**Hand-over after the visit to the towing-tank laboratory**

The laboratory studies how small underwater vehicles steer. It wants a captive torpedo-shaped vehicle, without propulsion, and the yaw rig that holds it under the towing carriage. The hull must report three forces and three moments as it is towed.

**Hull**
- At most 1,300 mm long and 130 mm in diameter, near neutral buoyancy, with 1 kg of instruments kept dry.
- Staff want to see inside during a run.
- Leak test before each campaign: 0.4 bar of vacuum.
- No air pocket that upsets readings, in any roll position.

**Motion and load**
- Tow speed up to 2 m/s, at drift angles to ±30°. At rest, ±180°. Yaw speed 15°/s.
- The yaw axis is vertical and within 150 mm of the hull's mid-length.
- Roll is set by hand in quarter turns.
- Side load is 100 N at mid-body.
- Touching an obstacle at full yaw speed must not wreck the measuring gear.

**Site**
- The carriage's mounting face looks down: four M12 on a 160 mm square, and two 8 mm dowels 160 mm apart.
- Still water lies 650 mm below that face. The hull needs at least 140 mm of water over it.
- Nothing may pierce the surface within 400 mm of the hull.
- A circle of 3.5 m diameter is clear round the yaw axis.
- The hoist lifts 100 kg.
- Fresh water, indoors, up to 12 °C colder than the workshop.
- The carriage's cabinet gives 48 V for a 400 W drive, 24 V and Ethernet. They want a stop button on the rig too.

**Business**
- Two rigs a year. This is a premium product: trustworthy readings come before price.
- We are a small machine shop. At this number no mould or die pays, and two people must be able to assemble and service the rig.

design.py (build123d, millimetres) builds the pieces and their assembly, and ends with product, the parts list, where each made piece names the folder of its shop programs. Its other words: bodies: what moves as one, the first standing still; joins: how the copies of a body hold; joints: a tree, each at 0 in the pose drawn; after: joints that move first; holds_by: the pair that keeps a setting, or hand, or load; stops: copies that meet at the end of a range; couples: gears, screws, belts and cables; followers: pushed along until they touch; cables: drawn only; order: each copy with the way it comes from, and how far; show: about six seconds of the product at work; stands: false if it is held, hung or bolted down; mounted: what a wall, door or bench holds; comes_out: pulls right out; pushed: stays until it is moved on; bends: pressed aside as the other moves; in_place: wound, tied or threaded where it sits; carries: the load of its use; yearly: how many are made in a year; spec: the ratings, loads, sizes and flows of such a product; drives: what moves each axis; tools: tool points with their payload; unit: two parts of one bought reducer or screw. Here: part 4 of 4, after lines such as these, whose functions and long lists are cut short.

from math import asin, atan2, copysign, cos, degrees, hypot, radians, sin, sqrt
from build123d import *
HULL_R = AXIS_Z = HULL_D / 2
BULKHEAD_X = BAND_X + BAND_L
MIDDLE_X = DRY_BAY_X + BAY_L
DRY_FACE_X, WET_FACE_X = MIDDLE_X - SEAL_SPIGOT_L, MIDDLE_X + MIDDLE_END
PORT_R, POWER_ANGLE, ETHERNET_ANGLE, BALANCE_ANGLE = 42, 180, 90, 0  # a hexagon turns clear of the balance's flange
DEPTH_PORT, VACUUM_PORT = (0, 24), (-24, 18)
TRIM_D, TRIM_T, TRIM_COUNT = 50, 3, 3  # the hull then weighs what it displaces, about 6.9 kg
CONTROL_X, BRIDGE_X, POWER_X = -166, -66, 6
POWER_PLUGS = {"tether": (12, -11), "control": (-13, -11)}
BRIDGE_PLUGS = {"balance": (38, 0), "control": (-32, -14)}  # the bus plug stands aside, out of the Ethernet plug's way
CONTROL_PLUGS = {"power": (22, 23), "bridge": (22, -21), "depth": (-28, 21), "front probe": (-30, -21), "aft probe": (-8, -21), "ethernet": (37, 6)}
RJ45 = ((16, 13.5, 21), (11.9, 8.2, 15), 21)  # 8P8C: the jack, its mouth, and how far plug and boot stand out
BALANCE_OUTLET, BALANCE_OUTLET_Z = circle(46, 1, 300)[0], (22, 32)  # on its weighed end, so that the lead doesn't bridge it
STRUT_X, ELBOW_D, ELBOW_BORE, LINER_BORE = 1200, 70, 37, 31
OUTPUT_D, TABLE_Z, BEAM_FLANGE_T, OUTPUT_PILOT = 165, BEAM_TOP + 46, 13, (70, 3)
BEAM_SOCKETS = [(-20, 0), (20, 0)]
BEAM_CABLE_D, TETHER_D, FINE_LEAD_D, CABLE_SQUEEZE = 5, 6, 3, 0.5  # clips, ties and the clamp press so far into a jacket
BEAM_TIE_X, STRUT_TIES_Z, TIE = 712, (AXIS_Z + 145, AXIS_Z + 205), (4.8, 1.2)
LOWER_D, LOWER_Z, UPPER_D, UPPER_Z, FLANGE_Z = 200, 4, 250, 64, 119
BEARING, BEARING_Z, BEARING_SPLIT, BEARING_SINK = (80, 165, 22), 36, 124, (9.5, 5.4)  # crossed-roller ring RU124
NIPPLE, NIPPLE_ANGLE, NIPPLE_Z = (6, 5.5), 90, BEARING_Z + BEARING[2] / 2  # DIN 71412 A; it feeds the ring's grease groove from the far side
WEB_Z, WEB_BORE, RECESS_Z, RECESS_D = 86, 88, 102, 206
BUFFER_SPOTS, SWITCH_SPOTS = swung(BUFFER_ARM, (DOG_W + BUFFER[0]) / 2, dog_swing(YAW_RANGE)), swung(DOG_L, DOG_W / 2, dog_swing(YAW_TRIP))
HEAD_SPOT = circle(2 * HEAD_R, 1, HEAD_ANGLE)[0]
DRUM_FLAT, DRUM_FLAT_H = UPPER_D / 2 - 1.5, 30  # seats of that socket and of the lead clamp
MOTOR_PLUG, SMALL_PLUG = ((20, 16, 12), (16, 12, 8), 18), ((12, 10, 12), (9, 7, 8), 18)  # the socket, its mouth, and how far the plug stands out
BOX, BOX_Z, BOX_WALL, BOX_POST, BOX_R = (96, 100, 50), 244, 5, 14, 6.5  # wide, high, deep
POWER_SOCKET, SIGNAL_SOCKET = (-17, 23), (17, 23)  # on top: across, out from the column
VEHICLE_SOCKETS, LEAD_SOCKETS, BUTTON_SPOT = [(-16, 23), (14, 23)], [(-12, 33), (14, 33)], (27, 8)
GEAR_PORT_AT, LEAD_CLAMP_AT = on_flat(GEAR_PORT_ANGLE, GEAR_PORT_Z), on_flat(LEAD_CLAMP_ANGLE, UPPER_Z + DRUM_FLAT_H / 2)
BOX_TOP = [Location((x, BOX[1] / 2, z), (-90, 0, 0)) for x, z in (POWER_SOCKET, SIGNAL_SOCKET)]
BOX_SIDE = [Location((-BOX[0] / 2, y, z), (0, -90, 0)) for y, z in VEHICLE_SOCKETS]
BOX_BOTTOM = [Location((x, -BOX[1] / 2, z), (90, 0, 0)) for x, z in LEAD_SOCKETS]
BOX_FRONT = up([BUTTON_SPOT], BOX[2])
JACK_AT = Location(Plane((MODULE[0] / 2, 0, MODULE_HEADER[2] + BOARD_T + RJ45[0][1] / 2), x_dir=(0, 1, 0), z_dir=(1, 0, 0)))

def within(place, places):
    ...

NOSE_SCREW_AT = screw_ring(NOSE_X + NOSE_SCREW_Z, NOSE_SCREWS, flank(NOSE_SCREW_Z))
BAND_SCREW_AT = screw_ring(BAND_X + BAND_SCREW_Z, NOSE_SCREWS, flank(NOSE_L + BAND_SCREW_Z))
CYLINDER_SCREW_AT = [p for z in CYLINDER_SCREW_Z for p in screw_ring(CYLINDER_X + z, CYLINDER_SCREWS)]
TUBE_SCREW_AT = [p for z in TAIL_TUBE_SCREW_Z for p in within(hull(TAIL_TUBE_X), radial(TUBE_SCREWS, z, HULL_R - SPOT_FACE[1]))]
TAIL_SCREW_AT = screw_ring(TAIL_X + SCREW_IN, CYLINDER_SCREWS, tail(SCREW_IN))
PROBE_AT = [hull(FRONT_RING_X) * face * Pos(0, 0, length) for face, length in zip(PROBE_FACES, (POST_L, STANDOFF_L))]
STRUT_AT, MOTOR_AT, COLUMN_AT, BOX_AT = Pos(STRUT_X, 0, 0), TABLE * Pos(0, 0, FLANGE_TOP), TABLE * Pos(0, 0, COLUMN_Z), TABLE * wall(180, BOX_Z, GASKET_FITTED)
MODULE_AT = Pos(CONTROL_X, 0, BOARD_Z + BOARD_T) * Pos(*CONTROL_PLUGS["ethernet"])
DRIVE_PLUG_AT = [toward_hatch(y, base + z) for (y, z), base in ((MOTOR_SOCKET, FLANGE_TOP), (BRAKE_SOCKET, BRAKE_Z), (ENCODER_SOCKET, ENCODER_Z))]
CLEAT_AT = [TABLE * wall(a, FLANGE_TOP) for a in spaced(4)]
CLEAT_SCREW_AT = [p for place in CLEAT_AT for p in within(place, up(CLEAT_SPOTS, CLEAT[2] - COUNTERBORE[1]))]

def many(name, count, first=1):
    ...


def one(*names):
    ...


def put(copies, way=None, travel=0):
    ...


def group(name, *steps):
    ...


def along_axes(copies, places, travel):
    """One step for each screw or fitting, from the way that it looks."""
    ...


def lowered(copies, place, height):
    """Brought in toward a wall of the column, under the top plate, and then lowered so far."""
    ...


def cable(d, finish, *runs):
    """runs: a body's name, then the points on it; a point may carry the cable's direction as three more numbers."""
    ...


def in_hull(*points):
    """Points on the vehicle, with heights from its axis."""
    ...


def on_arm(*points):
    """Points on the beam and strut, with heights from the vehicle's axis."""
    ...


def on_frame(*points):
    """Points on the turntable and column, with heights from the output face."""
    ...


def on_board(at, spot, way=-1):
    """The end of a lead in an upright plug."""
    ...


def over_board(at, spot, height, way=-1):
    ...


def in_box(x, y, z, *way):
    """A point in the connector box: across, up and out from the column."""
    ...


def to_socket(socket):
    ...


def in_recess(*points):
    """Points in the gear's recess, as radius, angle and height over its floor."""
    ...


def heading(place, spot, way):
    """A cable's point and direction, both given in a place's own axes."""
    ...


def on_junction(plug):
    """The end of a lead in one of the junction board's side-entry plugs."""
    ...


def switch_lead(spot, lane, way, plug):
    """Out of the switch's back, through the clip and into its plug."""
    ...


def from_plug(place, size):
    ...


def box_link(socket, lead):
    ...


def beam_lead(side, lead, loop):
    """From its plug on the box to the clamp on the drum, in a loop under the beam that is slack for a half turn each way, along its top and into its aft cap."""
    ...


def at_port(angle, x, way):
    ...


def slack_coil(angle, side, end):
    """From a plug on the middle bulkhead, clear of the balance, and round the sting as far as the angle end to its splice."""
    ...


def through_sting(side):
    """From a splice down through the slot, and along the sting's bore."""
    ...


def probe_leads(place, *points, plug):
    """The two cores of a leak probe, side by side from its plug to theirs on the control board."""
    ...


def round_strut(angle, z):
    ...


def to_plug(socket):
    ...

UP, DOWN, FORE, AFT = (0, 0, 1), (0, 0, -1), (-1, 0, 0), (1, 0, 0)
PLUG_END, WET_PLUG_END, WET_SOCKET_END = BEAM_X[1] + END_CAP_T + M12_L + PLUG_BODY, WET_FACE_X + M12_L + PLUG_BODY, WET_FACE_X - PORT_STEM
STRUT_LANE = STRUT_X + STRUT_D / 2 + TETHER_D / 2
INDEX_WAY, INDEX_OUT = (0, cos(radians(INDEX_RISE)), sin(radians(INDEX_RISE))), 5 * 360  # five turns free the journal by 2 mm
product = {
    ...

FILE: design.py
    # 1.27 N m rated and 3.8 peak, times 100, at 80% efficiency. With a vehicle on, the drive is limited to 70 N m at the output: the cross-flow that puts 100 N on the hull
    # asks 45 N m with sting and strut, seal and bearing 3, and a half-second ramp 10. No torque limit can both carry that and keep a bump within the balance's range, so
    # a reading over its range, or a lost link, stops the drive within 80 ms, and its overload stops (1000 N, 200 N m) take the rest. At full speed, with the arm's 18.4 kg m2,
    # an obstacle at the nose then gives 160 N and 100 N m at the balance, and one 100 mm from the axis 240 N and 55 N m; the journal sees 140 MPa at most.
    # Should that trip fail, the nose gives 230 N and 145 N m, and the journal 180 MPa
    "drives": [{"joint": "yaw", "by": ["Motor stator-1", "Motor rotor-1"], "rated": 100, "peak": 300, "speed": 15, "brake": True}],
    "tools": [{"on": "Middle bulkhead-1", "at": [MIDDLE_X, 0, AXIS_Z], "payload_kg": 1}],
    # Rails, all from the carriage's cabinet, which also holds the servo drive. Its cables plug into the power, signal and vehicle sockets on the box, and into the gear socket on the upper drum:
    #   48 V, 10 A rated and 30 A peak for a second: drive -> power socket -> motor plug -> motor
    #   24 V 0.5 A: the drive's brake output -> power socket -> brake plug -> brake
    #   5 V 0.15 A: the drive's first encoder input -> signal socket -> encoder plug -> motor encoder
    #   5 V 0.15 A: its second encoder input -> gear socket -> junction board -> read head
    #   24 V 0.1 A: the drive's limit inputs -> gear socket -> junction board -> both limit switches, which are set with the lid off and the output turned by hand
    #   24 V 0.1 A: the drive's safe-torque-off inputs -> the stop on the carriage's desk, out of the beam's sweep -> signal socket -> stop button; either cuts the drive and drops the brake
    #   24 V isolated, fused at 3 A, and Ethernet: vehicle sockets -> lead sockets -> dark leads -> beam's aft cap -> white tethers -> splices -> slack coils -> Wet socket-1 and -2 -> power board, and Ethernet plug -> Ethernet module
    #   5 V 1 A: power board -> control board -> bridge board -> Wet socket-3 -> the balance's six bridges; 3.3 V from the control board for the Ethernet module, the depth sensor and both leak probes
    "cables": [
        # The box's three leads to the drive lie in slack loops, so that it stands 80 mm off while they are plugged in through the hatch. The motor's has four laced cores of 1.5 mm2
        cable(6, "#e87818 rubber", on_frame(from_plug(DRIVE_PLUG_AT[0], MOTOR_PLUG), (-12, 87, 211), (-31, 93, 219), (-39, 82, 236), (-22, 66, 251), (11, 76, 263), to_socket(POWER_SOCKET))),
        cable(3, "black rubber", on_frame(from_plug(DRIVE_PLUG_AT[1], SMALL_PLUG), (-1, 79, 243), (2, 84, 221), (16, 72, 208), (33, 66, 222), (34, 71, 244), (27, 78, 264),
                                          to_socket((POWER_SOCKET[0] - 5, POWER_SOCKET[1] - 3)))),
        cable(4, "#30a050 rubber", on_frame(from_plug(DRIVE_PLUG_AT[2], SMALL_PLUG), (0, 72, 275), (2, 94, 261), (-1, 102, 236), (-22, 102, 221), (-37, 95, 241), (-26, 88, 263),
                                            to_socket((SIGNAL_SOCKET[0] - 3, SIGNAL_SOCKET[1] - 2)))),
        # Each plug's housing goes on its crimped cores once the lead is through its hole and its socket or switch is screwed home
        cable(5, "grey rubber", on_frame(heading(GEAR_PORT_AT, (0, 0, -9), (0, 0, -1)), heading(GEAR_PORT_AT, (0, 0, RECESS_D / 2 - DRUM_FLAT), (0, 0, -1)), *in_recess((88, 48, 5.5), (76, 58, 6.5)),
                                         on_junction("socket"))),
        cable(FINE_LEAD_D, "grey rubber", on_frame((*HEAD_SPOT, WEB_Z, 0, 0, 1), (*HEAD_SPOT, RECESS_Z - 2, 0, 0, 1), *in_recess((76, 128, 10.5), (79, 116, 11), (84, 105, 9)), on_junction("head"))),
        switch_lead(SWITCH_SPOTS[0], -1, [(66, 157, 11.5), (64, 144, 11)], "switch 1"),
        switch_lead(SWITCH_SPOTS[1], 1, [(71, 190, 15), (73, 175, 10), (71, 160, 4.5), (72, 144, 2)], "switch 2"),
        cable(4, "#c81e1e rubber", on_frame(in_box(*BUTTON_SPOT, BOX[2] - 16, 0, 0, -1), (-25, 82, 260), to_socket((SIGNAL_SOCKET[0] + 3, SIGNAL_SOCKET[1] - 2)))),
        *map(box_link, VEHICLE_SOCKETS, LEAD_SOCKETS),
        beam_lead(-1, LEAD_SOCKETS[1], [(46, -8, 322), (82, -52, 318), (128, -58, 345), (132, -56, 395)]),
        beam_lead(1, LEAD_SOCKETS[0], [(56, 0, 330), (74, -48, 338), (98, -56, 370), (118, -56, 402)]),
        cable(TETHER_D, "white rubber", in_hull(*through_sting(-1)),
              on_arm((STRUT_X + 86, -6, 32, 0, 0, 1), (STRUT_X + 60, -8, 94), *[(STRUT_LANE, 0, z - AXIS_Z + dz, 0, 0, 1) for z in STRUT_TIES_Z for dz in (-5, 5)],
                     (1268, -22, 243), (1310, -48, 214), (1312, -50, 165), (1328, -58, 120), (1387, -94, 96), (1462, -139, 101), (1515, -170, 140), (1520, -160, 250), (1450, -75, 355),
                     to_plug(BEAM_SOCKETS[0]))),
        # This one doubles back along the sting's far side, and its turns round the strut take up the roll
        cable(TETHER_D, "white rubber", in_hull(*through_sting(1)),
              on_arm((STRUT_X + 82, 29, -2, 0, 1, 0), (STRUT_X + 54, 55, -4, -1, 0, 0), (STRUT_X - 30, 50, -4), (STRUT_X - 110, 32, -8), (STRUT_X - 137, 24, 21, 0, -0.2, 1), (STRUT_X - 115, 12, 47),
                     (STRUT_X - 62, -4, 46), *[round_strut(200 + 60 * k, 68 + 17 * k) for k in range(9)], (1272, -8, 228), (1318, -44, 228), (1340, -66, 195), (1346, -72, 150),
                     (1385, -92, 123), (1436, -123, 129), (1480, -148, 160), (1490, -110, 280), (1425, 0, 366), to_plug(BEAM_SOCKETS[1]))),
        slack_coil(POWER_ANGLE, -1, 3 * 360 + 30), slack_coil(ETHERNET_ANGLE, 1, 3 * 360),
        cable(5, "black rubber", in_hull((WET_FACE_X + BALANCE_OUTLET_Z[1], *BALANCE_OUTLET, 1, 0, 0), (141, 6, -28, 1, 0, 0), (166, 28, -12), at_port(BALANCE_ANGLE, 145, -1), at_port(BALANCE_ANGLE, WET_PLUG_END, -1))),
        cable(4, "#c81e1e rubber", in_hull(at_port(POWER_ANGLE, WET_SOCKET_END, -1), at_port(POWER_ANGLE, DRY_FACE_X, -1), (22, -42, 19), (18, -23, 26), over_board(POWER_X, POWER_PLUGS["tether"], 9),
                                           on_board(POWER_X, POWER_PLUGS["tether"]))),
        cable(4, "#2858c8 rubber", in_hull(at_port(ETHERNET_ANGLE, WET_SOCKET_END, -1), at_port(ETHERNET_ANGLE, DRY_FACE_X, -1), (-10, 0, 42), (-52, 4, 25),
                                           heading(Pos(0, 0, -AXIS_Z) * MODULE_AT * JACK_AT, (0, 0, RJ45[2]), (0, 0, -1)))),
        cable(5, "black rubber", in_hull(at_port(BALANCE_ANGLE, WET_SOCKET_END, -1), at_port(BALANCE_ANGLE, DRY_FACE_X, -1), (22, 35, 12), (-4, 17, 31), (-23, 3, 22),
                                         over_board(BRIDGE_X, BRIDGE_PLUGS["balance"], 6), on_board(BRIDGE_X, BRIDGE_PLUGS["balance"]))),
        cable(3, "#c81e1e rubber", in_hull(on_board(POWER_X, POWER_PLUGS["control"], 1), (-22, -14, 13, -1, 0, 0), (-48, 3, 13), (-76, 22, 13, -1, 0, 0), (-128, 23, 14, -1, 0, 0), on_board(CONTROL_X, CONTROL_PLUGS["power"]))),
        cable(4, "grey rubber", in_hull(on_board(BRIDGE_X, BRIDGE_PLUGS["control"], 1), (-121, -17, 21, -6, -1, 0), on_board(CONTROL_X, CONTROL_PLUGS["bridge"]))),
        # The depth sensor's service loop lets the front bulkhead stand 100 mm off while it is plugged in
        cable(3, "black rubber", in_hull((BULKHEAD_X - 1, *DEPTH_PORT, 1, 0, 0), (-231, -8, 27), (-232, -28, 19), (-231, -27, 0), (-230, -12, -7), (-229, 12, -7), (-228, 28, 1), (-227, 28, 17), (-225, 12, 29),
                                         (-220, -3, 31), (-207, -6, 31), (-197, 8, 27), on_board(CONTROL_X, CONTROL_PLUGS["depth"]))),
        *probe_leads(PROBE_AT[0], (-170, -39, -11), (-181, -38, 7), (-191, -28, 16), plug=CONTROL_PLUGS["front probe"]),
        *probe_leads(PROBE_AT[1], (-52, -35, 12, 0, 1, -2), (-64, -30, 7, -1, 0, 0), (-130, -28, 13), (-162, -24, 13, -1, 0, 0), plug=CONTROL_PLUGS["aft probe"]),
    ],
    # Welded groups are built, faced and painted first; the sting is shrunk together, then drilled, reamed and pinned.
    # The tethers are threaded through the sting before its grommet and their plugs go on; the hull unplugs from them and from the balance
    "order": [
        put("Top plate-1"), put("Column-1", DOWN, 20), put("Sight plug-1", FORE, 15), put(many("Wall screw", 2), FORE, 15),
        group("drum", put("Gear housing-1"), put(many("Buffer", 2), DOWN, 40), put("Stop dog-1", DOWN, 30), put("Pivot screw-1", DOWN, 40), put("Read head-1", DOWN, 30), put(many("Head screw", 2), UP, 50),
              put(many("Limit switch", 2), UP, 40), put(many("Switch nut", 2), UP, 25), put("Sensor clip-1", UP, 20), put("Sensor clip screw-1", UP, 25),
              put(many("Junction spacer", 2), UP, 20), put("Junction board-1", UP, 20), put(many("Junction screw", 2), UP, 25), *along_axes(["Gear socket-1"], [GEAR_PORT_AT], 15), put("Flange dowel-1", UP, 20)),
        group("motor", put("Column flange-1"), put(many("Column dowel", 2), UP, 15), put(one("Motor stator", "Motor rotor"), UP, 100), put(many("Motor screw", 4), UP, 130), put(one("Brake body", "Brake disc"), UP, 60),
              put(many("Brake screw", 3), UP, 50), put(one("Encoder body", "Encoder disc"), UP, 30), put(many("Encoder screw", 2), UP, 30), put("Motor key-1", (0, 1, 0), 8),
              put("Wave generator-1", DOWN, 35), put("Shaft screw-1", DOWN, 25)),
        group("hub", put("Output hub-1"), put("Output dowel-1", DOWN, 20)),
        group("turntable", put("Bearing housing-1"), put("Grease nipple-1", (0, 1, 0), 15), put("Lip seal-1", DOWN, 35), put(one("Outer ring", "Inner ring"), UP, 40), put(many("Outer ring screw", 10), UP, 50), put("@hub", DOWN, 80),
              put("Stop ring-1", UP, 25), put(many("Inner ring screw", 10), UP, 50), put("Encoder ring-1", UP, 25), put("Flexspline-1", UP, 25),
              put(many("Flexspline screw", 8), UP, 60), put("@drum", UP, 60), put(many("Drum screw", 8), UP, 75), put("Circular spline-1", UP, 30), put(many("Spline screw", 12), UP, 40),
              put("Gear guard-1", UP, 25), put("@motor", UP, 50), put(many("Flange bolt", 16), UP, 90), put(many("Flange nut", 16), DOWN, 75)),
        put("@turntable", DOWN, 180), *[lowered([copy], place, 15) for copy, place in zip(many("Cleat", 4), CLEAT_AT)], *along_axes(many("Cleat screw", 8), CLEAT_SCREW_AT, 40),
        *[lowered(many("Cleat bolt", 2, 2 * k + 1), place, 70) for k, place in enumerate(CLEAT_AT)],
        group("box", put("Connector box-1"), *along_axes(one("Power socket", "Signal socket") + many("Vehicle socket", 2) + many("Lead socket", 2) + ["Stop button-1"], within(BOX_AT, BOX_TOP + BOX_SIDE + BOX_BOTTOM + BOX_FRONT), 25)),
        put("Box gasket-1", (0, 1, 0), 10), put(one("Motor plug", "Brake plug", "Encoder plug"), (0, 1, 0), 45), put("@box", (0, 1, 0), 30), put(many("Box screw", 4), (0, 1, 0), 70), put(many("Lead plug", 2), DOWN, 10),
        group("beam", put("Beam-1"), put("Neck-1", UP, 80), put("Beam flange-1", UP, 20), put("Front cap-1", FORE, 20), put("Socket cap-1", AFT, 20), put("Strut pad-1", DOWN, 20),
              put(many("Strut dowel", 2), DOWN, 25), put(many("Beam socket", 2), AFT, 20), put("Grommet-1", UP, 15)),
        put("@beam", DOWN, 30), put(many("Output screw", 8), DOWN, 130),
        group("strut", put("Strut tube-1"), put("Strut plate-1", UP, 20), put("Elbow-1", DOWN, 20), put("Liner-1", DOWN, 25), put(many("Liner screw", 2), DOWN, 30)),
        group("cap", put("Elbow cap-1"), put("Liner-2", UP, 25), put(many("Liner screw", 2, 3), UP, 30)),
        put("@strut", DOWN, 30), put(many("Strut screw", 4), DOWN, 40),
        group("controller", put("Control board-1"), put("Ethernet module-1", UP, 15)),
        group("tray", put("Tray-1"), put(many("Standoff", 12), UP, 15), put("@controller", UP, 20), put(one("Bridge board", "Power board"), UP, 20), put(many("Board screw", 12), UP, 15)),
        group("front ring", put("Front ring-1"), put("O-ring-4", FORE, 20), put("O-ring-3", FORE, 20), put("O-ring-6", AFT, 20), put("O-ring-5", AFT, 20),
              put(many("Standoff", 4, 13), AFT, 15), put("Leak probe-2", AFT, 15), put(many("Board screw", 4, 17), AFT, 15)),
        group("front bulkhead", put("Front bulkhead-1"), put("O-ring-2", AFT, 20), put("O-ring-1", AFT, 20), put(one("Depth sensor", "Vacuum plug"), FORE, 25),
              *[put(disc, FORE, 35) for disc in many("Trim disc", TRIM_COUNT)], put("Trim washer-1", FORE, 25), put("Trim screw-1", FORE, 25)),
        group("band", put("Band-1"), {"put": ["Sensor window-1"], "path": [[0, 0, -15], [70, 0, 0]]}),
        group("nose", put("Nose-1"), put("Nose foam-1", AFT, 150)),
        group("sting", put("Sting tip-1"), put("Taper key-1", UP, 20), put("Draw nut-1", AFT, 140), put("Jack ring-1", AFT, 110), put("Sting tube-1", AFT, 45), put("Tip pin-1", UP, 40),
              put("Slot grommet-1", UP, 15), put("Splice-1", UP, 15), put("Splice-2", UP, 15), {"put": ["Sting tie-1"], "in_place": "tied"}),
        group("tail", put("Tail fairing-1"), put("Tail foam-1", FORE, 235)),
        group("vehicle", put("Middle bulkhead-1"), put("O-ring-8", FORE, 20), put("O-ring-7", FORE, 20), put(many("Wet socket", 3), AFT, 25), put("Anode-1", AFT, 15), put("Anode screw-1", AFT, 25),
              put("Tray bracket-1", FORE, 20), put(many("Bracket screw", 2), FORE, 30),
              put("@tray", UP, 70), put(many("Tray screw", 2), UP, 20), put("Ethernet plug-1", AFT, 20), put(many("Front rod", 4), FORE, 20), put("Bay tube-1", FORE, 320), put("@front ring", FORE, 195),
              put(many("Rod washer", 4), FORE, 20), put(many("Rod spring", 4), FORE, 20), put(many("Rod nut", 4), FORE, 20),
              put(many("Probe post", 4), FORE, 15), put("Leak probe-1", FORE, 105), put(many("Board screw", 4, 13), FORE, 15),
              put("Forward cylinder-1", FORE, 155), *along_axes(many("Cylinder screw", 8, 9), CYLINDER_SCREW_AT[8:], 20),
              put("@front bulkhead", FORE, 45), *along_axes(many("Cylinder screw", 8), CYLINDER_SCREW_AT, 20), put("@band", FORE, 50), *along_axes(many("Band screw", 4), BAND_SCREW_AT, 20),
              put("@nose", FORE, 50), *along_axes(many("Nose screw", 4), NOSE_SCREW_AT, 20),
              put(many("Balance dowel", 2), AFT, 15), put("Balance-1", AFT, 25), put(many("Balance screw", 6), AFT, 120), put("@sting", AFT, 45), put(many("Wet plug", 3), AFT, 15),
              put(many("Aft rod", 4), AFT, 20), put("Bay tube-2", AFT, 1190), put("Aft ring-1", AFT, 1045),
              put(many("Rod washer", 4, 5), AFT, 20), put(many("Rod spring", 4, 5), AFT, 20), put(many("Rod nut", 4, 5), AFT, 20),
              put("Tail tube-1", AFT, 1035), *along_axes(many("Tube screw", 8), TUBE_SCREW_AT, 20), put("Fairing carrier-1", AFT, 845), *along_axes(many("Tube screw", 8, 9), TUBE_SCREW_AT[8:], 20),
              put("@tail", AFT, 825), *along_axes(many("Tail screw", 8), TAIL_SCREW_AT, 20)),
        put("@vehicle", DOWN, 40), put("@cap", DOWN, 30), put(many("Clamp screw", 4), DOWN, 60), put("Index screw-1", INDEX_WAY, 35), put(many("Tether plug", 2), AFT, 20),
        put("Lead clamp-1", (0, 1, 0), 10), put("Lead clamp-2", (0, 1, 0), 10), put(many("Lead clamp washer", 2), (0, 1, 0), 10), put(many("Lead clamp screw", 2), (0, 1, 0), 30),
        put(many("Cable clip", 3), UP, 15), put(many("Clip screw", 3), UP, 15), {"put": ["Beam tie-1"] + many("Strut tie", 2), "in_place": "tied"},
    ],
    "show": [
        {"move": {"yaw": 30}, "seconds": 0.8}, {"move": {"yaw": -30}, "seconds": 1.2}, {"move": {"yaw": 0, "index": INDEX_OUT}, "seconds": 0.7}, {"move": {"roll": 90}, "seconds": 0.9},
        {"move": {"index": 0}, "seconds": 0.4}, {"move": {"yaw": -160}, "seconds": 2.2},
    ],
    "carries": [{"on": ["Middle bulkhead-1"], "newtons": 100, "way": [0, 1, 0]}],
    "stands": False,
    "mounted": ["Top plate-1"],
    "spec": {
        "grams": 75000,
        "volts": 48, "watts": 400,
        "flows": [{"of": "grease", "in": [0, LOWER_D / 2 - NIPPLE[1] - 1, TABLE_Z + NIPPLE_Z], "out": [0, BEARING[1] / 2 + 1, TABLE_Z + NIPPLE_Z], "bore": 4}],
        "loads": [{"on": "Middle bulkhead-1", "newtons": 100, "way": [0, 1, 0]}, {"in": "Bay tube-1", "bar": 0.4}],  # the vacuum test, which presses from outside
    },
}
